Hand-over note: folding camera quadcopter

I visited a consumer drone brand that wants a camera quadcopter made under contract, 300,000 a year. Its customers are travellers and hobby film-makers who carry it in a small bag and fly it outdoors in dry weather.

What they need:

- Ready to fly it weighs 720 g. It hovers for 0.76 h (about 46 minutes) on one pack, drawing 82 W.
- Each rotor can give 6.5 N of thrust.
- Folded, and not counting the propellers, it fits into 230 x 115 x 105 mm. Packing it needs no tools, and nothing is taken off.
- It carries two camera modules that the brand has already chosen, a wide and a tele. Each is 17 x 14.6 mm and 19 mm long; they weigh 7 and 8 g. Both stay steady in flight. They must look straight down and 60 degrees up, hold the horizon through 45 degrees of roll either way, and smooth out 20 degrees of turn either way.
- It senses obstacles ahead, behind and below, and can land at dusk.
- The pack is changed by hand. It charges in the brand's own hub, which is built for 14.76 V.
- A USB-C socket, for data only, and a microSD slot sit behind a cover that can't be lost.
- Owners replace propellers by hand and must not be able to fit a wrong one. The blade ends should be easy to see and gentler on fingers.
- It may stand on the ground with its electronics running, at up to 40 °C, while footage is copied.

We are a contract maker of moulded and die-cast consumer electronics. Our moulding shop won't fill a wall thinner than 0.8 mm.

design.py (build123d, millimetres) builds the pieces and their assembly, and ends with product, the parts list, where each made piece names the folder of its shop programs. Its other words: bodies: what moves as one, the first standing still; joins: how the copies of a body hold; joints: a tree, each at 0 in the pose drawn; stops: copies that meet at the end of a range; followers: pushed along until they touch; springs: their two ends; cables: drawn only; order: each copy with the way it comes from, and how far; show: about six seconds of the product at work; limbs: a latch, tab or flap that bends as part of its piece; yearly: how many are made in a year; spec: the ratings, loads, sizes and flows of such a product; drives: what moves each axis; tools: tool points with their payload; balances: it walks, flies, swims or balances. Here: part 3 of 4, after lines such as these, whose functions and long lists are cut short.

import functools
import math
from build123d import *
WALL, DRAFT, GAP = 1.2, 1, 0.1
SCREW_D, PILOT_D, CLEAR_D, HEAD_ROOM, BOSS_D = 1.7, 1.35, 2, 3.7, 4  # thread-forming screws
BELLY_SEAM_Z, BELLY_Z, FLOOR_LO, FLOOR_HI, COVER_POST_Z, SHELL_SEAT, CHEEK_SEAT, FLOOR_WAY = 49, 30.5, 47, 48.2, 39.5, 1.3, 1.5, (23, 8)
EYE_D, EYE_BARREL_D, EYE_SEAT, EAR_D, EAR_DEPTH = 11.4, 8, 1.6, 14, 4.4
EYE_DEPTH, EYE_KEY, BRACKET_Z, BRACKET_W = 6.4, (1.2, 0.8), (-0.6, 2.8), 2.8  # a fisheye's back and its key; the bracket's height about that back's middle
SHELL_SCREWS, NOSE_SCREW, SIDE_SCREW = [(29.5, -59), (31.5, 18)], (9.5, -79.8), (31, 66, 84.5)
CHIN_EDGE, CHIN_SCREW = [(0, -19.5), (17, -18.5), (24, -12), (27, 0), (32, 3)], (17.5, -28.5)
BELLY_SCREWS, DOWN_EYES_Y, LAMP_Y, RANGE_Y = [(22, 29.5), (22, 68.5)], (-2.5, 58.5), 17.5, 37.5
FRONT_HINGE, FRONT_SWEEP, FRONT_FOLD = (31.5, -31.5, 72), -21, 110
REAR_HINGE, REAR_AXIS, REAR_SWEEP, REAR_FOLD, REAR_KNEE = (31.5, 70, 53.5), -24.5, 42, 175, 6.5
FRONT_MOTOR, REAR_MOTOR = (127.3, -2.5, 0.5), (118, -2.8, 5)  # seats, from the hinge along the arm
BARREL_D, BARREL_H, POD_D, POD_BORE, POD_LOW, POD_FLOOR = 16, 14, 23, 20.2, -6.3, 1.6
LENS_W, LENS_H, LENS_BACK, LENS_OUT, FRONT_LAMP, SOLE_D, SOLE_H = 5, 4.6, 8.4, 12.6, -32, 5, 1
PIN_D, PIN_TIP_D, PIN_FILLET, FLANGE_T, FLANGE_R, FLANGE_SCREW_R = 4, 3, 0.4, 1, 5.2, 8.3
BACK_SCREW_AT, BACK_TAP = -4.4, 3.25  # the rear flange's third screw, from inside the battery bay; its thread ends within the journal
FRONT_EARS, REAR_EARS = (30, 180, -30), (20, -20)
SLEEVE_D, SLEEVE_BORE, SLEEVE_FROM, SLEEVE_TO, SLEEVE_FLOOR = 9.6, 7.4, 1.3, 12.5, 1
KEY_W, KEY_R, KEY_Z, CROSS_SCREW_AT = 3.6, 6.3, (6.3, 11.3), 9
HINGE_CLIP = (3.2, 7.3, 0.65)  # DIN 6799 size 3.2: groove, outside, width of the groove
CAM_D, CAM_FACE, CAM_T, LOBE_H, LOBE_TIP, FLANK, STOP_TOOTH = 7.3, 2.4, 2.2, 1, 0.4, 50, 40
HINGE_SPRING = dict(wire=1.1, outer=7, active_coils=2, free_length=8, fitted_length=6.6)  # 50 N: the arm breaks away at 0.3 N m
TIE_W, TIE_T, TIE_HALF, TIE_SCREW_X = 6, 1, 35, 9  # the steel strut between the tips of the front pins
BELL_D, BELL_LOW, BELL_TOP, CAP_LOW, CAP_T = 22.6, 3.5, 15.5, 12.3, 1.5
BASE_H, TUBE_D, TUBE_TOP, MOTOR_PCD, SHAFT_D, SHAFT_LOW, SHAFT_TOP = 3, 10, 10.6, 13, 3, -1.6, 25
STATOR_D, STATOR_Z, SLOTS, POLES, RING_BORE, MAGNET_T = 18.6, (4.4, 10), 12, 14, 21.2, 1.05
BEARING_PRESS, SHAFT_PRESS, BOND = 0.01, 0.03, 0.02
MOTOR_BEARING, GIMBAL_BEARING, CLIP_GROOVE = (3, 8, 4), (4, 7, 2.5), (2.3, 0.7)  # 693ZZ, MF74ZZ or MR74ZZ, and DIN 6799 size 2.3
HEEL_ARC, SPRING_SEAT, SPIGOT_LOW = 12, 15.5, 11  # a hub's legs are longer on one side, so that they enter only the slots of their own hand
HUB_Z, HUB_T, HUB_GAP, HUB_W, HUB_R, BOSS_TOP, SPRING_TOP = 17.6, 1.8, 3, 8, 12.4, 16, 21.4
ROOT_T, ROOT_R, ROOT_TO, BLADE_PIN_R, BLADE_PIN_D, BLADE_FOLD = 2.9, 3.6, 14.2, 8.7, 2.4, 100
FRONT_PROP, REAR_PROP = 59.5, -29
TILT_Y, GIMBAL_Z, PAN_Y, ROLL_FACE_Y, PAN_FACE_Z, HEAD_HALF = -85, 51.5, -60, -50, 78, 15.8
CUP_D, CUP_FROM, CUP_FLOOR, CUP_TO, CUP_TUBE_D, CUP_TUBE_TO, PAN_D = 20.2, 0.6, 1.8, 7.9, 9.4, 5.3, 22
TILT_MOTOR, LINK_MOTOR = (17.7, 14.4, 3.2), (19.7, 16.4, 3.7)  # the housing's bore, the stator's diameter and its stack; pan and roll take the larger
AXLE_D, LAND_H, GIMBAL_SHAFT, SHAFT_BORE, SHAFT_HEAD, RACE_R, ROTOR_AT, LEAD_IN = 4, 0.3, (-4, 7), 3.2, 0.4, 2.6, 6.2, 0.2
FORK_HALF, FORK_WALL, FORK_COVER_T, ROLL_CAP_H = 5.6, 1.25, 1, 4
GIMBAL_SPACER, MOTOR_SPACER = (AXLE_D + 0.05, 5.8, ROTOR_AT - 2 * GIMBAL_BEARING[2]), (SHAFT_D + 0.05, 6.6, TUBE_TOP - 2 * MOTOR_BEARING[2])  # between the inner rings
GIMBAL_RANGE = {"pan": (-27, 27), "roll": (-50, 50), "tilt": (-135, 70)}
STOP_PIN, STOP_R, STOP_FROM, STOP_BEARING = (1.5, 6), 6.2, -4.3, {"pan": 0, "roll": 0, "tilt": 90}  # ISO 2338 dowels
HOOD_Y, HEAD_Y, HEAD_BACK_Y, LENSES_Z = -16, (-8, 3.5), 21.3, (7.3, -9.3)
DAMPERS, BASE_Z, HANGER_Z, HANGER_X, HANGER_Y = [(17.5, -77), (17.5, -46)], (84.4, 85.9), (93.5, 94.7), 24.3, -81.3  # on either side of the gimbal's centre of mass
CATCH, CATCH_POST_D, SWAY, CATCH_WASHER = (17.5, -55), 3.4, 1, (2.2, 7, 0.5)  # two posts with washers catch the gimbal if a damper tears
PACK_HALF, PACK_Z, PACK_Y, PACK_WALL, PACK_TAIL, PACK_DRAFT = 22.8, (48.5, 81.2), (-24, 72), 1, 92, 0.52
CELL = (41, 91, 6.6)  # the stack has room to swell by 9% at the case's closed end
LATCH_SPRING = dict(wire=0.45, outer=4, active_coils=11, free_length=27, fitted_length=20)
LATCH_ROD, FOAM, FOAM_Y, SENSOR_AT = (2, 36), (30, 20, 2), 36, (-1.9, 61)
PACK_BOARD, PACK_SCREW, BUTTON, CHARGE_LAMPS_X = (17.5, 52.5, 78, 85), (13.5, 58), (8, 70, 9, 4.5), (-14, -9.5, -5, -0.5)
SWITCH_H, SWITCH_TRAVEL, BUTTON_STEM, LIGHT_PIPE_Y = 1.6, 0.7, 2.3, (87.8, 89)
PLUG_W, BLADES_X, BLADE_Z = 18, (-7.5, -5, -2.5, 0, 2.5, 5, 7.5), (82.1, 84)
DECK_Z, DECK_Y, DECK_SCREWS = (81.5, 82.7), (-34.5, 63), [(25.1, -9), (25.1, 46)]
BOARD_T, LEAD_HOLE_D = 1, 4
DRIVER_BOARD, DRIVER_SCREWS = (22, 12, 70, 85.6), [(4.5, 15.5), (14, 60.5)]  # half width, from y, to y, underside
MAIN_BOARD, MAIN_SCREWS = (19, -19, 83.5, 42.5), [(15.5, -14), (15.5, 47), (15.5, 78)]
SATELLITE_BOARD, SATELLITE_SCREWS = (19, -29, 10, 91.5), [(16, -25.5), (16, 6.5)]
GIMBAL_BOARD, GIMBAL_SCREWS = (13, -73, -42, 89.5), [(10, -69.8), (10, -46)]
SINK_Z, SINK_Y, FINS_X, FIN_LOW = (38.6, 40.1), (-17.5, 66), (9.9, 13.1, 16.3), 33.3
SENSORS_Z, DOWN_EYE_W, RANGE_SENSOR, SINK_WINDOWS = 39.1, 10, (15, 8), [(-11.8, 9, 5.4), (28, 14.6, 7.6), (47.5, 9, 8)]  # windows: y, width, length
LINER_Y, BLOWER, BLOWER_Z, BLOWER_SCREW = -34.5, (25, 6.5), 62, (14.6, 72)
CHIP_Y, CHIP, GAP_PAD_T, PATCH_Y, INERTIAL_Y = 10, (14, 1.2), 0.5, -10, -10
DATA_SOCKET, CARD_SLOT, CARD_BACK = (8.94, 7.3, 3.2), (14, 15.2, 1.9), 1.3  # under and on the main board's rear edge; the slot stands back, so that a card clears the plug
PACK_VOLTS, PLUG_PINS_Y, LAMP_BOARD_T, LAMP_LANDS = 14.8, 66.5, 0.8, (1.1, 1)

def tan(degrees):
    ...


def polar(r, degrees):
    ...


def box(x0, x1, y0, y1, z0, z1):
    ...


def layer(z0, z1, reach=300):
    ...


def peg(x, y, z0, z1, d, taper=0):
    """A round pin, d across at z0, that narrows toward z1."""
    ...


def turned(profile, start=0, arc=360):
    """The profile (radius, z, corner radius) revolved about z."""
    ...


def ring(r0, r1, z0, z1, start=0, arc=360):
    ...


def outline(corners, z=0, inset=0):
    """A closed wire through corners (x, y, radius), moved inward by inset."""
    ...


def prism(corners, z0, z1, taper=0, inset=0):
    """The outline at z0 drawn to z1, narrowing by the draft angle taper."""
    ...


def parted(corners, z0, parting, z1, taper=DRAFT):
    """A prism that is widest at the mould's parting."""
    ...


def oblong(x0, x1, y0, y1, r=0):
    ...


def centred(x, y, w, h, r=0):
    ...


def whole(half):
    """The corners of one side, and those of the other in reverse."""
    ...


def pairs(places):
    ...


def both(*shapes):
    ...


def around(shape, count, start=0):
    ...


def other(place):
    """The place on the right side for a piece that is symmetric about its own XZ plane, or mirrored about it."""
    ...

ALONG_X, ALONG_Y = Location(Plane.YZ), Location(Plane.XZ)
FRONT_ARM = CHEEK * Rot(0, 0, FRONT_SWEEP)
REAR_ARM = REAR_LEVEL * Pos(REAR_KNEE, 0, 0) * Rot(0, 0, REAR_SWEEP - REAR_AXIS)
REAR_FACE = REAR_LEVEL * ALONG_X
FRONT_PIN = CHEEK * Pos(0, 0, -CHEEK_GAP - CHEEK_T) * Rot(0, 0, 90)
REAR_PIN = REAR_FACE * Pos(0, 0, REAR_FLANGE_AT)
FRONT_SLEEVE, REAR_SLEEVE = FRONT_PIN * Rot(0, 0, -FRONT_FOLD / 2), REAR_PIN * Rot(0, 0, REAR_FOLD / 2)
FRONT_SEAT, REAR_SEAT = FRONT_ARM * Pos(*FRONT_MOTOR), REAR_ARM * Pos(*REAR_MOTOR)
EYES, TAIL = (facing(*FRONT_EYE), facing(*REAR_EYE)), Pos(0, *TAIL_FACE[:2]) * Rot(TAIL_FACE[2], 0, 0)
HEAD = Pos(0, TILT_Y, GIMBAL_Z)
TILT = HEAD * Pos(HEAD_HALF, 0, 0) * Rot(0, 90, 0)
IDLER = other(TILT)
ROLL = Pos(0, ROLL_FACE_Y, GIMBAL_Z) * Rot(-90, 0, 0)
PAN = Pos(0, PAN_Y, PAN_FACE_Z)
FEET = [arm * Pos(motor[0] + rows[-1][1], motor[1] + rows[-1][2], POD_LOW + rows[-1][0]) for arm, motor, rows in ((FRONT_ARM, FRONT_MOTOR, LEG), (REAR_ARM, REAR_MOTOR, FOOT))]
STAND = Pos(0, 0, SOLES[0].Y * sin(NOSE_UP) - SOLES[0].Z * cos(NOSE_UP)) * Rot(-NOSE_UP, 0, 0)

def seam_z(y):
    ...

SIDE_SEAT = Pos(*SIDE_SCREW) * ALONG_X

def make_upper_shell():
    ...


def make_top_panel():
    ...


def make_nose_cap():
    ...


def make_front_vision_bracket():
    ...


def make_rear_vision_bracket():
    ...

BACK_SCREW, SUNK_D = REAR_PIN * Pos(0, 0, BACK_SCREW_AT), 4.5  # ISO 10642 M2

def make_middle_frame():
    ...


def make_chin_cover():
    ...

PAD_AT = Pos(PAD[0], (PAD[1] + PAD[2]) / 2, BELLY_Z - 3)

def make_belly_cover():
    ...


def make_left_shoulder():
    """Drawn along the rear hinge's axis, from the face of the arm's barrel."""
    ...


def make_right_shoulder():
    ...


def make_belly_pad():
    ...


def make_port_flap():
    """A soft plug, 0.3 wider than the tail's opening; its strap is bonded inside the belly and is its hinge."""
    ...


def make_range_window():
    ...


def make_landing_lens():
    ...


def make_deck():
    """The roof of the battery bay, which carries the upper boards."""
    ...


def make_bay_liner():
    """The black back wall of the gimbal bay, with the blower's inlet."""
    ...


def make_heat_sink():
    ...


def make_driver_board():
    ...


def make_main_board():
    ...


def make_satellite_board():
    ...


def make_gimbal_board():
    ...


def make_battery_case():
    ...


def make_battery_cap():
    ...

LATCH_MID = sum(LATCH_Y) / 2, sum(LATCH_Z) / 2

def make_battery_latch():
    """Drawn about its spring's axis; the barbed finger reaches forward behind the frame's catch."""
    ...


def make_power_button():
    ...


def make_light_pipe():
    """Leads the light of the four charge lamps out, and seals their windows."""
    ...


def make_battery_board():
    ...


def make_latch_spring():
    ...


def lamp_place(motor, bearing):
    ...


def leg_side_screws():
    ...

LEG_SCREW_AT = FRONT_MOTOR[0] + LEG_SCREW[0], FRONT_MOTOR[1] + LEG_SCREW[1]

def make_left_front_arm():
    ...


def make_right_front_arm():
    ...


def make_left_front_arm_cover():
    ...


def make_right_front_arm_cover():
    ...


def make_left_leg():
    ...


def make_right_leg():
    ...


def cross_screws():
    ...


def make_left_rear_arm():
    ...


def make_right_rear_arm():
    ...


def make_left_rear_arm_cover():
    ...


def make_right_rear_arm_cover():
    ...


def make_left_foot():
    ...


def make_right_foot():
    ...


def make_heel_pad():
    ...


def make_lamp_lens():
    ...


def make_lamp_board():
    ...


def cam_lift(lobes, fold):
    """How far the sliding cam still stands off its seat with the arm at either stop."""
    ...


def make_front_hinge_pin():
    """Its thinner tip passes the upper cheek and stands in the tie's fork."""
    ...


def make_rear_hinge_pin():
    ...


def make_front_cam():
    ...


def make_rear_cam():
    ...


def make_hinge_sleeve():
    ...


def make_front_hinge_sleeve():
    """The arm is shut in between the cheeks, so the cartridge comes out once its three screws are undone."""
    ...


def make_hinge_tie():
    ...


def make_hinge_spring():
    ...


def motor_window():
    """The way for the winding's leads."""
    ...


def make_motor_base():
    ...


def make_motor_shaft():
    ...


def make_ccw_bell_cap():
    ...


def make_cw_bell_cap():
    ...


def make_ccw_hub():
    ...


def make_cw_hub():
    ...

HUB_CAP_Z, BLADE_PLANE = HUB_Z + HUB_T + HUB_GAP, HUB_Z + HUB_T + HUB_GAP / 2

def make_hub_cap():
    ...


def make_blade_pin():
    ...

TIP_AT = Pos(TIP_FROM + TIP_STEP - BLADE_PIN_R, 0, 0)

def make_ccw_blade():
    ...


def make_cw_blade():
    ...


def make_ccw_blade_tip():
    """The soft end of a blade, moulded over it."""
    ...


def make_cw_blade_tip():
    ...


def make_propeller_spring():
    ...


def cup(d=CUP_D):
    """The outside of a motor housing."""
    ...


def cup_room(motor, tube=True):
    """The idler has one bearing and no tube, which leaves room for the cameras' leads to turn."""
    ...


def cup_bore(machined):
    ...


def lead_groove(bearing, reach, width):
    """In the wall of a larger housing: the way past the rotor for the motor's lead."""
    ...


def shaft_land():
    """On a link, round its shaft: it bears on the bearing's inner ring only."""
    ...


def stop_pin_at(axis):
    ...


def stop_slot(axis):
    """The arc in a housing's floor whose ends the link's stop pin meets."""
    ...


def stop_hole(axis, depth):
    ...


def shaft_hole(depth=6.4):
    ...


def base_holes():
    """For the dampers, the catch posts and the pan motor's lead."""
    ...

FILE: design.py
def gimbal_base(machined=True):
    """The pan motor's housing and the plate that hangs on the dampers."""
    (x, y), ear = DAMPERS[0], 3.3
    with BuildPart() as base:
        add(prism(whole([(x - ear - 0.6, -73, 1), (x - ear, y - ear, 3), (x + ear, y - ear, 3), (21.8, -68, 4), (21.8, -41.8, 4)]), BASE_Z[1], BASE_Z[0], 2))
        add([PAN * turned([(0, CUP_FROM), (PAN_D / 2 - 0.25, CUP_FROM, 0.5), (PAN_D / 2, CUP_TO - 0.2), (0, CUP_TO - 0.2)]), PAN * prism(oblong(-2.4, 2.4, 8, 13.6, 1.5), CUP_TO - 0.3, CUP_FROM + 0.3, 2)])
        add([peg(x, y, BASE_Z[1] - 0.2, GIMBAL_BOARD[3], BOSS_D + 0.4, 2.5) for x, y in pairs(GIMBAL_SCREWS)])
        add([PAN * cup_room(LINK_MOTOR), PAN * cup_bore(machined), PAN * stop_slot("pan"), *base_holes()], mode=Mode.SUBTRACT)
        if machined:
            add([peg(x, y, 82, 92, 1.6) for x, y in pairs(GIMBAL_SCREWS)], mode=Mode.SUBTRACT)
    return base.part


def make_gimbal_base():
    return gimbal_base()


def roll_housing_room(machined):
    """With the window in the post above it, through which the leads pass aft."""
    window = prism(oblong(-1.9, 1.9, -21.2, -12.2, 1), 0, CUP_TO + 1, -2)
    return [ROLL * hollow for hollow in (cup_room(LINK_MOTOR), cup_bore(machined), lead_groove(-90, 13, 3.2), window, stop_slot("roll"))]


def pan_arm(machined=True):
    """From the pan motor's shaft back and down to the roll motor's housing."""
    top = PAN_FACE_Z - LAND_H
    with BuildPart() as arm:
        add([PAN * turned([(0, -4.3), (3, -4.3), (PAN_D / 2, -3.7, 0.8), (PAN_D / 2, -LAND_H - 0.2, 0.3), (3, -LAND_H), (0, -LAND_H)]), PAN * shaft_land()])
        y0, y1 = ROLL_FACE_Y + 1.3, ROLL_FACE_Y + 5.6
        add(ALONG_X * parted([(y0, GIMBAL_Z + 7), (y1, GIMBAL_Z + 7), (y1, top - 0.6, 3.5), (PAN_Y + 6, top - 0.6), (PAN_Y + 6, top - 3.3), (y0, top - 3.3, 1.5)], -6, 0, 6, 2))
        add(ROLL * cup(PAN_D))
        add(roll_housing_room(machined), mode=Mode.SUBTRACT)
        if machined:
            add([PAN * shaft_hole(), PAN * stop_hole("pan", 5)], mode=Mode.SUBTRACT)
    return arm.part


def make_pan_arm():
    return pan_arm()


def yoke_recess():
    return turned([(3.6, 1), (4.1, -3, 0.8), (7.4, -3, 0.8), (8.2, 1)]) - peg(*polar(STOP_R, STOP_BEARING["roll"]), -0.6, -4, 4.8, -5)


def fork_plan(end):
    outside, inside = [(13.6, 30.4, 3), (23.55, 18.4, 4), (23.55, end)], [(16.8, end), (16.8, 18.2, 3), (11.6, 25.2, 4)]
    return [*outside, *inside, *[(-c[0], *c[1:]) for c in inside[::-1] + outside[::-1]]]


def fork_channel():
    """The leads lie in it from the roll shaft to both tilt housings."""
    return prism(fork_plan(6.7), FORK_HALF + 7, FORK_WALL - FORK_HALF, 1, FORK_WALL - 7 * tan(1))


def yoke(machined=True):
    """Drawn about the camera's centre: the fork from the roll shaft to the two tilt housings."""
    tilt, idler, roll = (HEAD.inverse() * joint for joint in (TILT, IDLER, ROLL))
    with BuildPart() as fork:
        add(parted(fork_plan(7), -FORK_HALF, 0, FORK_HALF, 1.5))
        add(both(tilt * cup()))
        add([roll * turned([(0, -5.4), (7.5, -5.4), (10.4, -3.6, 1), (10.4, -LAND_H - 0.25, 0.3), (3, -LAND_H), (0, -LAND_H)]), roll * shaft_land()])
        add([tilt * cup_room(TILT_MOTOR), idler * cup_room(TILT_MOTOR, tube=False), *both(tilt * cup_bore(machined))], mode=Mode.SUBTRACT)
        add([fork_channel(), roll * yoke_recess(), idler * stop_slot("tilt")], mode=Mode.SUBTRACT)
        if machined:
            add([roll * shaft_hole(7), roll * stop_hole("roll", 7)], mode=Mode.SUBTRACT)
    return fork.part


def make_yoke():
    return yoke()


def make_yoke_cover():
    """Bonded in the mouth of the fork's channel."""
    with BuildPart() as cover:
        add(prism(fork_plan(6.7), FORK_HALF, FORK_HALF - FORK_COVER_T, 1, FORK_WALL + GAP))
    return cover.part


def make_gimbal_cap():
    with BuildPart() as cap:
        with BuildSketch():
            Circle(CUP_D / 2 - 0.05)
        extrude(amount=WALL)
        chamfer(cap.faces().sort_by(Axis.Z)[-1].edges(), 0.3)
        with BuildSketch():
            Circle(TILT_MOTOR[0] / 2 - 0.03)
            Circle(TILT_MOTOR[0] / 2 - WALL, mode=Mode.SUBTRACT)
        extrude(amount=-0.6)
    return cap.part


def roll_cap_slot():
    return prism(oblong(-1.6, 1.6, -14, -4, 1), -1, ROLL_CAP_H + 1, -DRAFT)


def make_roll_cap():
    """Domed over the leads, which come down through its slot and turn into the roll shaft."""
    r, lip = PAN_D / 2 - 0.05, LINK_MOTOR[0] / 2 - 0.03
    with BuildPart() as cap:
        add(turned([(0, ROLL_CAP_H - 1), (4.6, ROLL_CAP_H - 1, 1), (lip - 1.1, 0.7), (lip - 1, -0.6), (lip, -0.6), (lip, 0), (r, 0), (r - 0.05, 0.9), (5, ROLL_CAP_H, 2), (0, ROLL_CAP_H)]))
        add(roll_cap_slot(), mode=Mode.SUBTRACT)
    return cap.part


def hollow_shaft(head):
    low, r, bore = GIMBAL_SHAFT[0], AXLE_D / 2, SHAFT_BORE / 2
    with BuildPart() as shaft:
        with BuildSketch(Plane.XZ):
            Polygon((bore, low), (r - 0.15, low), (r, low + 0.3), (r, head), (RACE_R, head), (RACE_R, head + SHAFT_HEAD), (bore, head + SHAFT_HEAD), align=None)
        revolve(axis=Axis.Z)
    return shaft.part


def make_gimbal_shaft():
    return hollow_shaft(GIMBAL_SHAFT[1])


def make_idler_shaft():
    return hollow_shaft(GIMBAL_BEARING[2])


def head_outline():
    """The camera head seen from the front, at its widest."""
    x = HEAD_HALF - LAND_H
    return whole([(11.6, -20.4, 4), (x, -11, 8), (x, 12, 8), (12.6, 20, 4)])


HEAD_SCREWS = pairs([(11, 9.5), (11, -9.5)])


def head_body(machined=True):
    front, rear = HEAD_Y
    with BuildPart() as body:
        add(ALONG_Y * prism(head_outline(), -rear, -front, 1.6))
        ribs = both(ALONG_Y * prism(oblong(11, 20, -3.2, 3.2, 2), -rear + 0.4, -front, -3))
        add((ALONG_Y * prism(head_outline(), -rear - 1, -front - 1.4, 2.9, 1.05)).cut(*ribs), mode=Mode.SUBTRACT)
        add([ALONG_Y * peg(0, z, 5, 9, 12.3, -3) for z in LENSES_Z] + [ALONG_Y * peg(x, z, 5, 9, 1.9, -3) for x, z in HEAD_SCREWS], mode=Mode.SUBTRACT)
        add(both(HEAD.inverse() * TILT * shaft_land()))
        if machined:
            add([*both(HEAD.inverse() * TILT * shaft_hole()), HEAD.inverse() * IDLER * stop_hole("tilt", 5.5)], mode=Mode.SUBTRACT)
    return body.part


def make_head_body():
    return head_body()


def head_dome(wall=0.0):
    rows = [(HEAD_Y[1] - bool(wall), 1, 1), (8, 0.985, 0.96), (13, 0.92, 0.84), (18, 0.8, 0.6), (HEAD_BACK_Y - wall, 0.62, 0.36)]
    return ALONG_Y * Solid.make_loft([outline([(x * across, z * high, r * high) for x, z, r in head_outline()], -y, wall * (1.05 + (1 - high) * 0.8)) for y, across, high in rows])


def head_vents():
    return [ALONG_Y * prism(centred(x, z, 1.3, 7.6, 0.6), -10, -24, -2) for x, z in pairs([(x, z) for x in (1.45, 4.35, 7.25) for z in (12.4, -12.7)])]


def head_back(machined=True):
    with BuildPart() as back:
        add(head_dome())
        add(head_dome(WALL), mode=Mode.SUBTRACT)
        reach = head_dome(WALL / 2).fuse(box(-13.2, 13.2, HEAD_Y[0], HEAD_Y[1] + 1, -13, 13))
        add([ALONG_Y * peg(x, z, -HEAD_Y[0] - 1.4, -24, 3.4, -1.5) & reach for x, z in HEAD_SCREWS])
        add([ALONG_Y * prism(centred(x * 1.3, z, 6.6, 1.8), -HEAD_Y[1] - 0.4, -24, -2) & reach for x, z in HEAD_SCREWS])
        add(head_vents(), mode=Mode.SUBTRACT)
        if machined:
            add([ALONG_Y * peg(x, z, 9, 0.6, 1.6) for x, z in HEAD_SCREWS], mode=Mode.SUBTRACT)
    return back.part


def make_head_back():
    return head_back()


GLASS_Y = -11.8


def glass_plan():
    return whole([(9.4, -15.4, 2), (11.2, 13.9, 2)])


def hood_seats():
    """Room for the cover glass and the screws' heads."""
    return [ALONG_Y * prism(glass_plan(), -GLASS_Y, 7, -3, -GAP), *[ALONG_Y * peg(x, z, 7, 9.6, 3.7, 2) for x, z in HEAD_SCREWS]]


def make_lens_hood():
    with BuildPart() as hood:
        face = whole([(10, -18.2, 3), (11.6, -10, 6), (12.6, 10, 6), (11.6, 15.8, 3)])
        add(ALONG_Y * Solid.make_loft([outline(head_outline(), -HEAD_Y[0], 0.32), outline(head_outline(), 0.9 - HEAD_Y[0], 0.36), outline(face, -HOOD_Y)], ruled=True))
        add(hood_seats(), mode=Mode.SUBTRACT)
        for window in (whole([(9.8, -0.6, 2), (10.8, 14, 2)]), whole([(8.8, -16.2, 2), (9.8, -2.8, 2)])):
            add(ALONG_Y * prism(window, -HOOD_Y + 0.1, -GLASS_Y - 0.5, 14), mode=Mode.SUBTRACT)
    return hood.part


# ---------------------------------------------------------------- bought parts, to their outer sizes
def round_part(*profile):
    with BuildPart() as part:
        add(turned(profile))
    return part.part


def tapping_screw(length):
    r = SCREW_D / 2
    return recessed([(0, -length), (0.15, -length), (r, 1.36 - length), (r, 0), (1.6, 0), (1.6, 0.8), (1.1, 1.4), (0, 1.4)])


def pan_screw(d, length):
    return recessed([(0, -length), (0.38 * d, -length), (d / 2, 0.12 * d - length), (d / 2, 0), (d, 0), (d, 0.36 * d), (0.6 * d, 0.8 * d), (0, 0.8 * d)])


def sunk_screw(d, length):
    return recessed([(0, -length), (0.4 * d, -length), (d / 2, 0.1 * d - length), (d / 2, (d - SUNK_D) / 2), (SUNK_D / 2, 0), (0, 0)])


def dowel(d, length):
    return round_part((0, 0), (0.4 * d, 0), (d / 2, 0.1 * d), (d / 2, length - 0.1 * d), (0.4 * d, length), (0, length))


def recessed(profile):
    with BuildPart() as screw:
        add(turned(profile))
        with BuildSketch(Plane.XY.offset(profile[-1][1])):
            Rectangle(1.7, 0.4)
            Rectangle(0.4, 1.7)
        extrude(amount=-0.7, mode=Mode.SUBTRACT)
    return screw.part


def e_clip(groove, outside):
    """DIN 6799, sizes 2.3 and 3.2."""
    r, jaw = outside / 2, 0.42 * groove
    with BuildPart() as clip:
        with BuildSketch():
            Circle(r)
            Circle(groove / 2, mode=Mode.SUBTRACT)
            Polygon((0, jaw), (0, -jaw), (0.4 * r, -jaw), (r + 0.2, -r / 2), (r + 0.2, r / 2), (0.4 * r, jaw), align=None, mode=Mode.SUBTRACT)
        extrude(amount=0.6)
    return clip.part


def inner_ring(sizes):
    r, width = sizes[0] / 2, sizes[2]
    return round_part((r, 0), (r + 0.6, 0), (r + 0.6, width), (r, width))


def outer_ring(sizes, flange=0.0):
    shield, d, width = sizes[0] / 2 + 0.65, *sizes[1:]
    rim = [(d / 2 + flange, 0), (d / 2 + flange, flange), (d / 2, flange)] if flange else [(d / 2, 0)]
    return round_part((shield, 0.2), (d / 2 - 0.55, 0.2), (d / 2 - 0.55, 0), *rim, (d / 2, width), (d / 2 - 0.55, width), (d / 2 - 0.55, width - 0.2), (shield, width - 0.2))


def make_stator_core():
    with BuildPart() as core:
        with BuildSketch(Plane.XY.offset(STATOR_Z[0])):
            Circle(STATOR_D / 2)
            Circle(STATOR_D / 2 - 0.6, mode=Mode.SUBTRACT)
            with PolarLocations(STATOR_D / 2, SLOTS, 180 / SLOTS):
                Rectangle(2, 1.1, mode=Mode.SUBTRACT)
            with PolarLocations(7.3, SLOTS):
                Rectangle(3.2, 1.4)
            Circle(6)
            Circle(TUBE_D / 2, mode=Mode.SUBTRACT)
        extrude(amount=STATOR_Z[1] - STATOR_Z[0])
    return core.part


def make_winding():
    low, high = STATOR_Z
    with BuildPart() as winding:
        coil_ = ALONG_X * (prism(oblong(-1.55, 1.55, low - 0.9, high + 1, 1.4), 6.1, 8.5) - box(-0.7, 0.7, low, high, 5, 9))
        add([*around(coil_, SLOTS), ring(6.3, 7, low - 1, low - 0.5)])
    return winding.part


def make_lead_sleeve():
    """Squeezed flat in the motor base's window, where it guards and grips the three leads."""
    with BuildPart() as sleeve:
        add(motor_window() & layer(0, BASE_H))
        add(prism(centred(-7.3, 0, 1.1, 4.1, 0.5), -1, 4), mode=Mode.SUBTRACT)
    return sleeve.part


def make_magnet_ring():
    with BuildPart() as rotor:
        add(ring(RING_BORE / 2, BELL_D / 2, BELL_LOW, CAP_LOW))
        add(around(ring(RING_BORE / 2 - MAGNET_T, RING_BORE / 2 + 0.1, STATOR_Z[0] - 0.3, STATOR_Z[1] + 0.3, 0, 300 / POLES), POLES))
    return rotor.part


def gimbal_stator(motor):
    _, d, stack = motor
    with BuildPart() as stator:
        with BuildSketch(Plane.XY.offset(CUP_FLOOR + 0.6)):
            Circle(d / 2)
            with PolarLocations(d / 2 - 0.4, 9):
                Rectangle(2.6, 0.8, mode=Mode.SUBTRACT)
            Circle(CUP_TUBE_D / 2, mode=Mode.SUBTRACT)
        extrude(amount=stack)
    return stator.part


def gimbal_rotor(motor):
    r, top, inside, outside = AXLE_D / 2 - 0.01, GIMBAL_SHAFT[1], motor[1] / 2 + 0.25, motor[0] / 2 - 0.55
    return round_part((r, ROTOR_AT), (RACE_R, ROTOR_AT), (RACE_R, ROTOR_AT + 0.25), (inside, ROTOR_AT + 0.25), (inside, 3.2), (outside, 3.2), (outside, top), (r, top))


def washer(bore, d, thickness):
    return round_part((bore / 2, 0), (d / 2, 0), (d / 2, thickness), (bore / 2, thickness))


def shaft_sleeve(head):
    """Lines a hollow gimbal shaft, so that the leads which twist in it touch no metal."""
    with BuildPart() as sleeve:
        with BuildSketch(Plane.XY.offset(GIMBAL_SHAFT[0] - 0.3)):
            Circle(SHAFT_BORE / 2 - BOND)
            Circle(SHAFT_BORE / 2 - BOND - 0.08, mode=Mode.SUBTRACT)
        extrude(amount=head + SHAFT_HEAD - GIMBAL_SHAFT[0] + 0.3)
    return sleeve.part


def make_damper():
    plate, hanger = BASE_Z[1] - BASE_Z[0], HANGER_Z[1] - HANGER_Z[0]
    h = HANGER_Z[0] - BASE_Z[1]
    return round_part((0.6, -plate - 1.2), (1.6, -plate - 1.2), (2.2, -plate), (1.5, -plate), (1.5, 0), (2.4, 0), (3.6, h / 2, 4), (2.4, h), (1.5, h), (1.5, h + hanger), (2.2, h + hanger),
                      (1.6, h + hanger + 1.2), (0.6, h + hanger + 1.2), (0.6, h - 1), (2.6, h / 2, 2), (0.6, 1))


def make_camera_module():
    """Drawn along its lens, from the shoulder that bears on the head's bulkhead."""
    with BuildPart() as module:
        add([prism(centred(0, 0, 17, 14.6, 1), 0, -15), turned([(0, 0), (6, 0), (6, 3.9), (4.6, 3.9), (4.4, 3.2), (2.5, 3.7, 5), (0, 3.7)])])
    return module.part


def make_cover_glass():
    with BuildPart() as glass:
        add(prism(glass_plan(), 0, -0.7))
    return glass.part


def make_fisheye():
    """The key on its back lies along the picture's upright."""
    with BuildPart() as module:
        add(turned([(0, -EYE_DEPTH), (EYE_BARREL_D / 2, -EYE_DEPTH), (EYE_BARREL_D / 2, -EYE_SEAT - 0.05), (EYE_D / 2, -0.27), (EYE_D / 2, 0.1), (4.2, 0.3), (4, 0), (2, 1, 6), (0, 1)]))
        add(prism(centred(-1, 0, 4, EYE_KEY[0]), -EYE_DEPTH, -EYE_DEPTH - EYE_KEY[1]))
    return module.part


def make_downward_camera():
    reach = SENSORS_Z - BELLY_Z + 1
    with BuildPart() as camera:
        add([prism(centred(0, 0, DOWN_EYE_W, DOWN_EYE_W, 1), 0, -3), turned([(0, -3), (5, -3), (5, -reach), (3.6, -reach), (3.3, 0.8 - reach), (1.5, 0.2 - reach, 3), (0, 0.2 - reach)])])
    return camera.part

def block(w, l, z0, z1, radius=0.5):
    with BuildPart() as part:
        with BuildSketch(Plane.XY.offset(z0)):
            RectangleRounded(w, l, radius)
        extrude(amount=z1 - z0)
    return part.part


def make_landing_lamp():
    return round_part((0, 0), (5, 0), (5, -1.6), (4.2, -1.6), (4.2, -6), (2.2, -4.4), (1.4, -5.6, 1.4), (0, -5.6))


def make_blower_housing():
    """Drawn along its axis from the inlet side; the outlet is toward -y."""
    size, depth = BLOWER
    with BuildPart() as housing:
        add(prism([(-size / 2, -size / 2), (size / 2, -size / 2), (size / 2, size / 2, 5), (-size / 2, size / 2, 5)], 0, -depth))
        add(prism(centred(0, BLOWER_SCREW[1] - BLOWER_Z, 2 * BLOWER_SCREW[0] + 4.4, 4.4, 2.1), 0, -1.5))
        add([peg(0, 0, -0.7, 0.7 - depth, size - 2), box(-10, 10, -size, 0, 0.7 - depth, -0.7), peg(0, 0, 1, -1, 16)], mode=Mode.SUBTRACT)
        add([peg(x, z - BLOWER_Z, 1, -3, CLEAR_D) for x, z in pairs([BLOWER_SCREW])], mode=Mode.SUBTRACT)
        add(peg(0, 0, 0.5 - depth, -2, 3))
    return housing.part


def make_blower_wheel():
    low = 1 - BLOWER[1]
    with BuildPart() as wheel:
        add([peg(0, 0, low, -1.2, 10), peg(0, 0, low, low + 0.5, 21), *around(prism([(6.5, 0), (10.3, 1.6), (10.2, 2.1), (6.4, 0.5)], low + 0.2, -1.2), 15)])
        add(peg(0, 0, low - 1, -1.95, 3.06), mode=Mode.SUBTRACT)
    return wheel.part


def make_cell():
    width, length, thickness = CELL
    with BuildPart() as cell:
        add(ALONG_Y * prism(centred(0, thickness / 2, width, thickness, 2.2), 0, -length))
        add([box(x - 4, x + 4, length - 0.5, length + 3, thickness / 2 - 0.15, thickness / 2 + 0.15) for x in (-10, 10)])
    return cell.part


def make_battery_plug():
    with BuildPart() as plug:
        add(box(-PLUG_W / 2 - 1, PLUG_W / 2 + 1, DECK_Y[1] + 0.5, PACK_Y[1] - 0.2, DECK_Z[0], DRIVER_BOARD[3]))
        add([box(x - 0.3, x + 0.3, PACK_Y[1] - 1, PACK_Y[1] + 6, *BLADE_Z) for x in BLADES_X])
    return plug.part


def make_battery_socket():
    with BuildPart() as socket:
        add(box(-PLUG_W / 2 - 1, PLUG_W / 2 + 1, PACK_Y[1], PACK_Y[1] + 8, PACK_Z[1], 84.62))
        add([box(x - 0.32, x + 0.32, PACK_Y[1] - 1, PACK_Y[1] + 6.5, BLADE_Z[0] - GAP, BLADE_Z[1] + GAP) for x in BLADES_X], mode=Mode.SUBTRACT)
    return socket.part


def make_power_switch():
    with BuildPart() as switch:
        add(block(4.7, 3.5, 0, SWITCH_H))
        add(peg(0, 0, 0.6, SWITCH_H, 2.5), mode=Mode.SUBTRACT)
    return switch.part


def make_data_socket():
    """Drawn from the upper edge of its mouth, which faces +y."""
    width, length, height = DATA_SOCKET
    with BuildPart() as socket:
        add(ALONG_Y * prism(centred(0, -height / 2, width, height, 1.4), 0, length))
        add(ALONG_Y * prism(centred(0, -height / 2, width - 0.6, height - 0.6, 1.1), -1, length - 1), mode=Mode.SUBTRACT)
        add(ALONG_Y * prism(centred(0, -height / 2, 6.7, 0.7), 0.6, length - 0.5))
    return socket.part


def make_switch_plunger():
    low, top = 0.6 + SWITCH_TRAVEL, PACK_TAIL - WALL - BUTTON_STEM - PACK_BOARD[3] - BOARD_T
    return round_part((0, low), (1.2, low), (1.2, top), (0, top))


def make_antenna():
    return block(3, 0.6, 0, 26, 0.2)


# ---------------------------------------------------------------- places
def sides(*places):
    return [copy for place in places for copy in (place, other(place))]


def spots(points, z, turn=Location()):
    return [Pos(x, y, z) * turn for x, y in pairs(points)]


# Arms and rotors are numbered 1 front left, 2 front right, 3 rear left, 4 rear right; 2 and 3 turn counter-clockwise.
UPSIDE, TO_TAIL, TO_NOSE = Rot(180, 0, 0), Rot(-90, 0, 0), Rot(90, 0, 0)
ARMS, SEATS, PINS, SLEEVES = sides(FRONT_ARM, REAR_ARM), sides(FRONT_SEAT, REAR_SEAT), sides(FRONT_PIN, REAR_PIN), sides(FRONT_SLEEVE, REAR_SLEEVE)
ROTORS = sides(FRONT_SEAT * Rot(0, 0, FRONT_PROP - FRONT_SWEEP), REAR_SEAT * Rot(0, 0, REAR_PROP - REAR_SWEEP))
CLOCKWISE = (True, False, False, True)
BLADES = [[rotor * Rot(0, 0, turn) * Pos(BLADE_PIN_R, 0, BLADE_PLANE) for turn in (0, 180)] for rotor in ROTORS]
PODS = sides(FRONT_ARM * Pos(*FRONT_MOTOR[:2], POD_LOW), REAR_ARM * Pos(*REAR_MOTOR[:2], POD_LOW))
LAMPS = sides(FRONT_ARM * lamp_place(FRONT_MOTOR, FRONT_LAMP), REAR_ARM * lamp_place(REAR_MOTOR, 0))
LAMPS = [place * Rot(0, 0, 180 * (k % 2)) for k, place in enumerate(LAMPS)]
CAM_AT = [CAM_FACE + cam_lift(3, FRONT_FOLD)] * 2 + [CAM_FACE + cam_lift(2, REAR_FOLD)] * 2
JOINTS = [PAN, ROLL, TILT, IDLER]
STOP_JOINTS = dict(zip(GIMBAL_RANGE, (PAN, ROLL, IDLER)))
GIMBAL_RINGS = [joint * place for joint in JOINTS[:3] for place in (Location(), Pos(0, 0, ROTOR_AT) * UPSIDE)]
MOTOR_RINGS = [seat * Pos(0, 0, z) for seat in SEATS for z in (0, TUBE_TOP - MOTOR_BEARING[2])]
HINGE_SCREWS = [*sides(*[FRONT_PIN * Pos(*polar(FLANGE_SCREW_R, a), -FLANGE_T) * UPSIDE for a in FRONT_EARS[:2]]), *sides(*[REAR_PIN * Pos(*polar(FLANGE_SCREW_R, a)) for a in REAR_EARS])]
CHEEK_SCREWS = sides(FRONT_PIN * Pos(*polar(FLANGE_SCREW_R, FRONT_EARS[2]), -FLANGE_T - CHEEK_SEAT) * UPSIDE)
LEG_SCREWS = sides(FRONT_ARM * Pos(*LEG_SCREW_AT, POD_LOW) * UPSIDE, *[FRONT_ARM * place for place in leg_side_screws()])
SIDE_SCREWS = sides(SIDE_SEAT)
LATCHES = [Pos(0, *LATCH_MID), Pos(0, *LATCH_MID) * Rot(0, 180, 0)]
BLOWER_AT = Pos(0, LINER_Y, BLOWER_Z) * TO_NOSE
PACK_BOARD_AT = Pos(0, PACK_BOARD[3] + BOARD_T, 0) * TO_NOSE
BUTTON_AT, SWITCH_AT = (Pos(BUTTON[0], y, BUTTON[1]) * TO_TAIL for y in (PACK_TAIL - WALL, PACK_BOARD[3] + BOARD_T))
CELLS_Z, CELLS_TOP = (sum(PACK_Z) / 2 + side * 2 * CELL[2] for side in (-1, 1))


def at(place, piece):
    return STAND * place * piece


def copies(places, piece):
    return [at(place, piece) for place in places]


if __name__ == "__main__":
    here = Location()
    screw45, screw5, screw6, screw9 = (tapping_screw(length) for length in (4.5, 5, 6, 9))
    fisheye = make_fisheye()
    assembly = Compound(children=[
        at(here, make_middle_frame()),  # Middle frame-1
        at(here, make_upper_shell()),  # Upper shell-1
        at(here, make_top_panel()),  # Top panel-1
        at(here, make_nose_cap()),  # Nose cap-1
        at(here, make_chin_cover()),  # Chin cover-1
        at(here, make_belly_cover()),  # Belly cover-1
        at(REAR_FACE, make_left_shoulder()),  # Left shoulder-1
        at(other(REAR_FACE), make_right_shoulder()),  # Right shoulder-1
        *copies(sides(PAD_AT), make_belly_pad()),  # Belly pad
        at(TAIL, make_port_flap()),  # Port flap-1
        at(Pos(0, RANGE_Y, BELLY_Z - 0.8), make_range_window()),  # Range window-1
        at(Pos(0, LAMP_Y, BELLY_Z), make_landing_lens()),  # Landing lens-1
        at(here, make_deck()),  # Deck-1
        at(here, make_bay_liner()),  # Bay liner-1
        at(here, make_heat_sink()),  # Heat sink-1
        at(BLOWER_AT, make_blower_housing()),  # Blower housing-1
        at(BLOWER_AT, make_blower_wheel()),  # Blower wheel-1
        at(Pos(0, 0, DRIVER_BOARD[3]), make_driver_board()),  # Driver board-1
        at(Pos(0, 0, MAIN_BOARD[3]), make_main_board()),  # Main board-1
        at(Pos(0, 0, SATELLITE_BOARD[3]), make_satellite_board()),  # Satellite board-1
        at(Pos(0, 0, GIMBAL_BOARD[3]), make_gimbal_board()),  # Gimbal board-1
        at(here, make_battery_plug()),  # Battery plug-1
        at(Pos(0, CHIP_Y, MAIN_BOARD[3]), block(CHIP[0], CHIP[0], -CHIP[1], 0)),  # Processor-1
        at(Pos(0, MAIN_BOARD[2], MAIN_BOARD[3]), make_data_socket()),  # Data socket-1
        at(Pos(0, MAIN_BOARD[2] - CARD_BACK - CARD_SLOT[1] / 2, MAIN_BOARD[3] + BOARD_T), block(*CARD_SLOT[:2], 0, CARD_SLOT[2])),  # Card slot-1
        at(Pos(0, CHIP_Y, MAIN_BOARD[3] - CHIP[1]), block(CHIP[0], CHIP[0], -GAP_PAD_T, 0)),  # Gap pad-1
        at(Pos(0, PATCH_Y, SATELLITE_BOARD[3] + BOARD_T), block(25, 25, 0, 4, 3)),  # Patch antenna-1
        at(Pos(0, INERTIAL_Y, DECK_Z[1]), block(16, 16, 0, 2, 1)),  # Inertial pad-1
        at(Pos(0, INERTIAL_Y, DECK_Z[1] + 2), block(15, 15, 0, 3.5, 1)),  # Inertial module-1
        *copies(sides(*EYES), fisheye),  # Fisheye camera
        at(here, make_front_vision_bracket()),  # Front vision bracket-1
        at(here, make_rear_vision_bracket()),  # Rear vision bracket-1
        *copies([Pos(0, y, SENSORS_Z) for y in DOWN_EYES_Y], make_downward_camera()),  # Downward camera
        at(Pos(0, LAMP_Y, SENSORS_Z), make_landing_lamp()),  # Landing lamp-1
        at(Pos(0, RANGE_Y, SENSORS_Z), block(*RANGE_SENSOR, -6, 0, 2)),  # Range sensor-1
        *copies([Pos(x, y, seam_z(y) - SHELL_SEAT) * UPSIDE for x, y in pairs([*SHELL_SCREWS, NOSE_SCREW])], screw5),  # Shell screw
        *copies(SIDE_SCREWS, screw5),  # Shell screw
        *copies(spots([*BELLY_SCREWS, CHIN_SCREW], COVER_POST_Z - WALL, UPSIDE), screw5),  # Belly screw
        *copies(CHEEK_SCREWS, screw6),  # Cheek screw
        *copies([*spots(DECK_SCREWS, DECK_Z[1]), *spots(SATELLITE_SCREWS, SATELLITE_BOARD[3] + BOARD_T), *spots(DRIVER_SCREWS, DRIVER_BOARD[3] + BOARD_T)], screw5),  # Deck screw
        *copies(spots(MAIN_SCREWS[:2], SINK_Z[0], UPSIDE), screw9),  # Heat sink screw
        *copies(spots(MAIN_SCREWS[2:], MAIN_BOARD[3], UPSIDE), screw5),  # Board screw
        *copies([Pos(x, LINER_Y + 1.5, z) * TO_TAIL for x, z in pairs([BLOWER_SCREW])], screw5),  # Board screw
        *copies([Pos(x, PACK_BOARD[3], z) * TO_NOSE for x, z in pairs([PACK_SCREW])], screw5),  # Pack screw
        at(here, make_battery_case()),  # Battery case-1
        at(here, make_battery_cap()),  # Battery cap-1
        *copies(LATCHES, make_battery_latch()),  # Battery latch
        at(Pos(-LATCH_SPRING["fitted_length"] / 2, *LATCH_MID) * ALONG_X, make_latch_spring()),  # Latch spring-1
        at(Pos(-LATCH_ROD[1] / 2, *LATCH_MID) * ALONG_X, dowel(*LATCH_ROD)),  # Latch rod-1
        at(BUTTON_AT, make_power_button()),  # Power button-1
        at(here, make_light_pipe()),  # Light pipe-1
        at(SWITCH_AT, make_power_switch()),  # Power switch-1
        at(SWITCH_AT, make_switch_plunger()),  # Switch plunger-1
        at(PACK_BOARD_AT, make_battery_board()),  # Battery board-1
        at(here, make_battery_socket()),  # Battery socket-1
        *copies([Pos(0, PACK_Y[0] + PACK_WALL, CELLS_Z + k * CELL[2]) for k in range(4)], make_cell()),  # Cell
        *copies([Pos(0, FOAM_Y, z) for z in (CELLS_Z - FOAM[2], CELLS_TOP)], block(*FOAM[:2], 0, FOAM[2])),  # Cell foam
        at(Pos(*SENSOR_AT, CELLS_TOP), block(3.6, 6, 0, 0.5)),  # Cell thermistor-1
        at(ARMS[0], make_left_front_arm()),  # Left front arm-1
        at(ARMS[1], make_right_front_arm()),  # Right front arm-1
        at(ARMS[2], make_left_rear_arm()),  # Left rear arm-1
        at(ARMS[3], make_right_rear_arm()),  # Right rear arm-1
        at(ARMS[0], make_left_front_arm_cover()),  # Left front arm cover-1
        at(ARMS[1], make_right_front_arm_cover()),  # Right front arm cover-1
        at(ARMS[2], make_left_rear_arm_cover()),  # Left rear arm cover-1
        at(ARMS[3], make_right_rear_arm_cover()),  # Right rear arm cover-1
        at(PODS[0], make_left_leg()),  # Left leg-1
        at(PODS[1], make_right_leg()),  # Right leg-1
        at(PODS[2], make_left_foot()),  # Left foot-1
        at(PODS[3], make_right_foot()),  # Right foot-1
        *copies(sides(FEET[0]), round_part((0, 0), (SOLE_D / 2, 0), (SOLE_D / 2, -SOLE_H), (0, -SOLE_H))),  # Sole
        *copies(sides(FEET[1]), make_heel_pad()),  # Heel pad
        *copies(sides(FEET[0] * Pos(0.24, 0, WALL + 0.05) * Rot(0, -0.5, 0) * Rot(0, 0, 90)), make_antenna()),  # Leg antenna
        *copies(LAMPS, make_lamp_lens()),  # Lamp lens
        *copies([lamp * Pos(0, 0, LENS_BACK - LAMP_BOARD_T) for lamp in LAMPS], make_lamp_board()),  # Lamp board
        *copies(LEG_SCREWS, screw5),  # Leg screw
        *copies(PINS[:2], make_front_hinge_pin()),  # Front hinge pin
        *copies(PINS[2:], make_rear_hinge_pin()),  # Rear hinge pin
        *copies([sleeve * Pos(0, 0, CAM_AT[0]) for sleeve in SLEEVES[:2]], make_front_cam()),  # Front cam
        *copies([sleeve * Pos(0, 0, CAM_AT[2]) for sleeve in SLEEVES[2:]], make_rear_cam()),  # Rear cam
        *copies([sleeve * Pos(0, 0, SLEEVE_TO - SLEEVE_FLOOR - HINGE_SPRING["fitted_length"]) for sleeve in SLEEVES], make_hinge_spring()),  # Hinge spring
        *copies(SLEEVES[:2], make_front_hinge_sleeve()),  # Front hinge sleeve
        *copies(SLEEVES[2:], make_hinge_sleeve()),  # Hinge sleeve
        at(Pos(0, FRONT_HINGE[1], DECK_Z[1]), make_hinge_tie()),  # Hinge tie-1
        *copies(spots([(TIE_SCREW_X, FRONT_HINGE[1])], DECK_Z[1] + TIE_T), screw5),  # Tie screw
        *copies([pin * Pos(0, 0, SLEEVE_TO + 0.02) for pin in PINS], e_clip(*HINGE_CLIP[:2])),  # Hinge clip
        *copies(HINGE_SCREWS, screw45),  # Hinge screw
        *copies(sides(BACK_SCREW * UPSIDE), sunk_screw(2, 6)),  # Back screw
        *copies(sides(*cross_screws()), pan_screw(1.6, 3)),  # Cross screw
        *copies(SEATS, make_motor_base()),  # Motor base
        *copies(SEATS, make_stator_core()),  # Stator core
        *copies(SEATS, make_winding()),  # Winding
        *copies(SEATS, make_lead_sleeve()),  # Lead sleeve
        *copies(MOTOR_RINGS, outer_ring(MOTOR_BEARING)),  # Motor bearing outer
        *copies(MOTOR_RINGS, inner_ring(MOTOR_BEARING)),  # Motor bearing inner
        *copies([seat * Pos(0, 0, MOTOR_BEARING[2]) for seat in SEATS], washer(*MOTOR_SPACER)),  # Motor spacer
        *copies([seat * Rot(0, 0, turn) * Pos(MOTOR_PCD / 2, 0, -POD_FLOOR) * UPSIDE for seat in SEATS for turn in (0, 120, 240)], pan_screw(2, 4)),  # Motor screw
        *copies(ROTORS, make_motor_shaft()),  # Motor shaft
        *copies([rotor * Pos(0, 0, -0.65) for rotor in ROTORS], e_clip(CLIP_GROOVE[0], 6)),  # Shaft clip
        *copies(ROTORS, make_magnet_ring()),  # Magnet ring
        *copies(ROTORS[::3], make_cw_bell_cap()),  # CW bell cap
        *copies(ROTORS[1:3], make_ccw_bell_cap()),  # CCW bell cap
        *copies([rotor * Pos(0, 0, SPRING_SEAT) for rotor in ROTORS], make_propeller_spring()),  # Propeller spring
        *copies(ROTORS[::3], make_cw_hub()),  # CW hub
        *copies(ROTORS[1:3], make_ccw_hub()),  # CCW hub
        *copies([rotor * Pos(0, 0, HUB_CAP_Z) for rotor in ROTORS], make_hub_cap()),  # Hub cap
        *copies([blade * Pos(0, 0, HUB_GAP / 2 + HUB_T - 0.7) for pair in BLADES for blade in pair], make_blade_pin()),  # Blade pin
        *copies(BLADES[0] + BLADES[3], make_cw_blade()),  # CW blade
        *copies([blade * TIP_AT for blade in BLADES[0] + BLADES[3]], make_cw_blade_tip()),  # CW blade tip
        *copies(BLADES[1] + BLADES[2], make_ccw_blade()),  # CCW blade
        *copies([blade * TIP_AT for blade in BLADES[1] + BLADES[2]], make_ccw_blade_tip()),  # CCW blade tip
        at(here, make_gimbal_base()),  # Gimbal base-1
        *copies(spots(DAMPERS, BASE_Z[1]), make_damper()),  # Damper
        *copies(spots(GIMBAL_SCREWS, GIMBAL_BOARD[3] + BOARD_T), pan_screw(1.6, 4)),  # Gimbal screw
        *copies([HEAD * Pos(x, HEAD_Y[0], z) * TO_NOSE for x, z in HEAD_SCREWS], pan_screw(1.6, 4)),  # Gimbal screw
        at(here, make_pan_arm()),  # Pan arm-1
        at(HEAD, make_yoke()),  # Yoke-1
        at(HEAD, make_yoke_cover()),  # Yoke cover-1
        *copies(JOINTS[:2], gimbal_stator(LINK_MOTOR)),  # Gimbal stator
        *copies(JOINTS[:2], gimbal_rotor(LINK_MOTOR)),  # Gimbal rotor
        at(TILT, gimbal_stator(TILT_MOTOR)),  # Tilt stator-1
        at(TILT, gimbal_rotor(TILT_MOTOR)),  # Tilt rotor-1
        *copies(GIMBAL_RINGS, outer_ring(GIMBAL_BEARING, CUP_FROM)),  # Gimbal bearing outer
        *copies(GIMBAL_RINGS, inner_ring(GIMBAL_BEARING)),  # Gimbal bearing inner
        *copies([joint * Pos(0, 0, GIMBAL_BEARING[2]) for joint in JOINTS[:3]], washer(*GIMBAL_SPACER)),  # Gimbal spacer
        *copies(JOINTS[:3], make_gimbal_shaft()),  # Gimbal shaft
        *copies(JOINTS[:3], shaft_sleeve(GIMBAL_SHAFT[1])),  # Shaft sleeve
        at(IDLER, outer_ring(GIMBAL_BEARING)),  # Idler bearing outer-1
        at(IDLER, inner_ring(GIMBAL_BEARING)),  # Idler bearing inner-1
        at(IDLER, make_idler_shaft()),  # Idler shaft-1
        at(IDLER, shaft_sleeve(GIMBAL_BEARING[2])),  # Idler sleeve-1
        *copies([joint * stop_pin_at(axis) for axis, joint in STOP_JOINTS.items()], dowel(*STOP_PIN)),  # Stop pin
        *copies([joint * Pos(0, 0, CUP_TO) for joint in JOINTS[2:]], make_gimbal_cap()),  # Gimbal cap
        at(ROLL * Pos(0, 0, CUP_TO), make_roll_cap()),  # Roll cap-1
        *copies(spots([CATCH], BASE_Z[0] - SWAY, UPSIDE), washer(*CATCH_WASHER)),  # Catch washer
        *copies(spots([CATCH], BASE_Z[0] - SWAY - CATCH_WASHER[2], UPSIDE), screw5),  # Catch screw
        at(HEAD, make_head_body()),  # Head body-1
        at(HEAD, make_head_back()),  # Head back-1
        at(HEAD, make_lens_hood()),  # Lens hood-1
        at(HEAD * Pos(0, GLASS_Y, 0) * TO_NOSE, make_cover_glass()),  # Cover glass-1
        at(HEAD * Pos(0, HEAD_Y[0] + 1.4, LENSES_Z[0]) * TO_NOSE, make_camera_module()),  # Tele camera-1
        at(HEAD * Pos(0, HEAD_Y[0] + 1.4, LENSES_Z[1]) * TO_NOSE, make_camera_module()),  # Wide camera-1
    ])


# ---------------------------------------------------------------- product
def point(place=Location(), x=0, y=0, z=0):
    return [round(v, 3) for v in (STAND * place * Pos(x, y, z)).position]


def way(place=Location(), x=0, y=0, z=1):
    return [round(v, 5) for v in (STAND * place * Pos(x, y, z)).position - (STAND * place).position]


def named(piece, *numbers):
    return [f"{piece}-{n}" for n in numbers]


def put(names, place=Location(), toward=(0, 0, 1), travel=30):
    return {"put": [names] if isinstance(names, str) else names, "from": way(place, *toward), "travel": travel}


def group(name, first, *steps):
    return {"group": name, "steps": [{"put": [first] if isinstance(first, str) else first}, *steps]}


def made(material, finish, *names, **more):
    return {name: {"folder": name.lower().replace(" ", "_"), "material": material, "finish": finish, **more} for name in names}


def bought(name, finish, material, grams, **more):
    return {"bought": name, "finish": finish, "material": material, "grams": grams, **more}


def standard(name, *pieces):
    return {piece: {"bought": name, "finish": "blackened steel"} for piece in pieces}


def tapped(d, pitch, *spans):
    return [{"male": False, "d": d, "pitch": pitch, "from": list(a), "to": list(b)} for a, b in spans]

GREY, DARK, BLACK, METAL_BLACK = "#a9abab plastic", "#6c6d70 plastic", "#1e1e20 plastic", "#2a2a2d paint"
UP, DOWN, AFT, FORE, HULL = (0, 0, 1), (0, 0, -1), (0, 1, 0), (0, -1, 0), Location()
CORNERS = ("Left front", "Right front", "Left rear", "Right rear")
STATOR = "brushless outrunner motor stator 1906, 12 slots, 750 KV, 14.8 V, 3.5 A continuous in the propeller's wash, 8 A peak"
THRUST = 6.5  # N a rotor at 9,000 rpm; it hovers at 4,750
BLOWER_NAME = "blower fan with brushless motor, 25 x 25 x 6.5, 5 V 0.6 W"

pieces = {
    **made("PA6-GF30", GREY, "Middle frame"),
    **made("PC-ABS", GREY, "Upper shell", "Top panel", "Nose cap", "Chin cover", "Left shoulder", "Right shoulder"),
    **made("PC-ABS", DARK, "Belly cover"),
    **made("PC-ABS", BLACK, "Deck", "Bay liner", "Lens hood", "Gimbal cap", "Roll cap", "Yoke cover"),
    **made("PC-ABS V0", GREY, "Battery case", "Battery cap", "Battery latch", "Power button"),
    **made("PA6-GF30", GREY, *[f"{corner} arm{part}" for corner in CORNERS for part in ("", " cover")]),
    **made("PA6", GREY, "Left leg", "Right leg", "Left foot", "Right foot"),
    **made("PA6-GF30", BLACK, "CW hub", "CCW hub", "Hub cap", "CW blade", "CCW blade"),
    **made("TPU", "#f59a23 plastic", "CW blade tip", "CCW blade tip"),
    **made("TPU", "#4a4b4e plastic", "Port flap"),
    **made("rubber EPDM", "dark grey rubber", "Belly pad", "Heel pad"),
    **made("PC", "clear", "Landing lens", "Lamp lens", "Light pipe"),
    **made("PC", "#10142a plastic", "Range window"),
    **made("aluminium A380", METAL_BLACK, "Heat sink", "CW bell cap", "CCW bell cap"),
    **made("magnesium AZ91D", METAL_BLACK, "Front vision bracket", "Rear vision bracket", "Pan arm", "Yoke", "Head body"),
    **made("aluminium A380", METAL_BLACK, "Motor base", threads=tapped(2, 0.4, *[((*polar(MOTOR_PCD / 2, a), 0), (*polar(MOTOR_PCD / 2, a), BASE_H)) for a in (0, 120, 240)])),
    **made("magnesium AZ91D", METAL_BLACK, "Gimbal base", threads=tapped(1.6, 0.35, *[((x, y, GIMBAL_BOARD[3]), (x, y, BASE_Z[0])) for x, y in pairs(GIMBAL_SCREWS)])),
    **made("magnesium AZ91D", METAL_BLACK, "Head back", threads=tapped(1.6, 0.35, *[((x, HEAD_Y[0] + 1.4, z), (x, HEAD_Y[0] + 5, z)) for x, z in HEAD_SCREWS])),
    **made("stainless steel 420", "stainless steel", "Hinge sleeve", threads=tapped(1.6, 0.35, *[((x, 0, CROSS_SCREW_AT), (0.6 * x, 0, CROSS_SCREW_AT)) for x in (KEY_R, -KEY_R)])),
    **made("stainless steel 420", "stainless steel", "Rear hinge pin", threads=tapped(2, 0.4, ((0, 0, -FLANGE_T), (0, 0, BACK_TAP - FLANGE_T)))),
    **made("stainless steel 420", "stainless steel", "Front hinge pin", "Front hinge sleeve", "Front cam", "Rear cam", "Motor shaft", "Gimbal shaft", "Idler shaft"),
    **made("stainless steel 304", "stainless steel", "Hinge tie"),
    **made("stainless steel 304", "blackened steel", "Blade pin", set=True),
    **made("spring steel", "blackened steel", "Hinge spring", "Propeller spring", "Latch spring"),
    **made("FR4", "black", "Driver board", "Main board", "Satellite board", "Gimbal board", "Battery board", "Lamp board"),
    **standard("TAPPING 1.7x4.5", "Hinge screw"),
    **standard("TAPPING 1.7x5", "Shell screw", "Belly screw", "Deck screw", "Board screw", "Leg screw", "Pack screw", "Tie screw", "Catch screw"),
    **standard("TAPPING 1.7x6", "Cheek screw"),
    **standard("TAPPING 1.7x9", "Heat sink screw"),
    "Stop pin": {"bought": "ISO2338 1.5x6", "finish": "steel"},
    "Latch rod": {"bought": "ISO2338 2x36", "finish": "steel"},
    # The metric screws are bought with a thread-locking patch
    **standard("ISO10642 M2x6", "Back screw"),
    **standard("ISO7045 M1.6x3", "Cross screw"),
    **standard("ISO7045 M1.6x4", "Gimbal screw"),
    **standard("ISO7045 M2x4", "Motor screw"),
    **standard("DIN6799 2.3", "Shaft clip"),
    **standard("DIN6799 3.2", "Hinge clip"),
    "Sole": {"bought": "FOOT 5x1", "finish": "dark grey rubber"},
    "Stator core": bought(STATOR, "#2f4a38 paint", "electrical steel", 4.6),
    "Winding": bought(STATOR, "copper", "copper", 4.2),
    "Lead sleeve": bought("silicone sleeving 3 x 0.5, 3 long", "black rubber", "silicone", 0.03),
    "Magnet ring": bought("brushless outrunner motor rotor 1906, steel ring with 14 N52H magnets", METAL_BLACK, "steel", 6),
    "Motor bearing outer": bought("ball bearing 693ZZ, 3 x 8 x 4", "steel", "steel", 0.6),
    "Motor bearing inner": bought("ball bearing 693ZZ, 3 x 8 x 4", "steel", "steel", 0.2),
    "Motor spacer": bought("spacer ring 3 x 6.6 x 2.6", "aluminium", "aluminium", 0.19),
    "Gimbal stator": bought("frameless brushless gimbal motor 1604: stator with 9 coils and two Hall sensors, 0.6 A, 1.1 A peak, with lead and plug", "copper", "copper", 3.1),
    "Gimbal rotor": bought("frameless brushless gimbal motor 1604: rotor with 12 magnets", "steel", "steel", 2.5),
    "Tilt stator": bought("frameless brushless gimbal motor 1403: stator with 9 coils and two Hall sensors, 0.6 A, 1.1 A peak, with lead and plug", "copper", "copper", 2),
    "Tilt rotor": bought("frameless brushless gimbal motor 1403: rotor with 12 magnets", "steel", "steel", 2.1),
    "Gimbal bearing outer": bought("flanged ball bearing MF74ZZ, 4 x 7 x 2.5", "steel", "steel", 0.28),
    "Gimbal bearing inner": bought("flanged ball bearing MF74ZZ, 4 x 7 x 2.5", "steel", "steel", 0.12),
    "Idler bearing outer": bought("ball bearing MR74ZZ, 4 x 7 x 2.5", "steel", "steel", 0.21),
    "Idler bearing inner": bought("ball bearing MR74ZZ, 4 x 7 x 2.5", "steel", "steel", 0.12),
    "Gimbal spacer": bought("ground spacer ring 4 x 5.8 x 1.2", "steel", "steel", 0.13),
    "Shaft sleeve": bought("polyimide sleeving 3 x 0.08, 11.7 long", "#8a5a1c plastic", "plastic", 0.01),
    "Idler sleeve": bought("polyimide sleeving 3 x 0.08, 7.2 long", "#8a5a1c plastic", "plastic", 0.01),
    "Catch washer": bought("washer 2.2 x 7 x 0.5", "blackened steel", "steel", 0.14),
    "Damper": bought("silicone gimbal damping ball, 7 mm, pull-through", "black rubber", "silicone", 0.25),
    "Tele camera": bought("camera module 48 MP, 1/1.3 inch, 70 mm equivalent f/2.8", "#15181c plastic", "glass", 8),
    "Wide camera": bought("camera module 48 MP, 1/1.3 inch, 24 mm equivalent f/1.7, with inertial sensor", "#15181c plastic", "glass", 7),
    "Cover glass": bought("coated cover glass 0.7 mm", "clear", "glass", 1),
    "Fisheye camera": bought("fisheye vision camera module, 12 mm bezel", "#15181c plastic", "glass", 1.3),
    "Downward camera": bought("wide-angle vision camera module, 10 mm barrel", "#15181c plastic", "glass", 1.3),
    "Range sensor": bought("infrared time-of-flight range sensor module 3.3 V", BLACK, "plastic", 1),
    "Landing lamp": bought("LED lamp module 5 V 1 W with reflector", "#e8d66a plastic", "aluminium", 0.8),
    "Blower housing": bought(BLOWER_NAME, BLACK, "PBT", 3),
    "Blower wheel": bought(BLOWER_NAME, BLACK, "PBT", 1.5),
    "Processor": bought("flight and video processor, 14 x 14 BGA system in package with its regulators, memory and 8 GB flash, 5 V 5 W", BLACK, "plastic", 0.8),
    "Gap pad": bought("silicone thermal gap pad 14 x 14 x 0.5, 6 W/m K", "grey rubber", "silicone", 0.3),
    "Data socket": bought("USB-C socket, 24 contacts, surface mount, 8.94 x 7.3 x 3.2", "steel", "steel", 0.8),
    "Card slot": bought("microSD slot, push-push, surface mount, 14 x 15.2 x 1.9", "steel", "steel", 0.8),
    "Patch antenna": bought("ceramic GNSS patch antenna 25 x 25 x 4", "#d9b59a plastic", "ceramic", 9),
    "Inertial module": bought("inertial sensor module with barometer, weighted, 3.3 V", "aluminium", "aluminium", 4),
    "Inertial pad": bought("double-sided damping foam pad 16 x 16 x 2", "black foam", "foam", 0.1),
    "Leg antenna": bought("printed dipole antenna 2.4 / 5.8 GHz with coax lead", BLACK, "FR4", 0.3),
    "Battery plug": bought("blade battery connector, 7 ways, 40 A, board plug", BLACK, "plastic", 1.8),
    "Battery socket": bought("blade battery connector, 7 ways, 40 A, socket with leads", BLACK, "plastic", 1.6),
    "Power switch": bought("tact switch 4.7 x 3.5 x 2.5, travel 0.7, surface mount", "steel", "plastic", 0.1),
    "Switch plunger": bought("tact switch 4.7 x 3.5 x 2.5, travel 0.7, surface mount", BLACK, "plastic", 0.02),
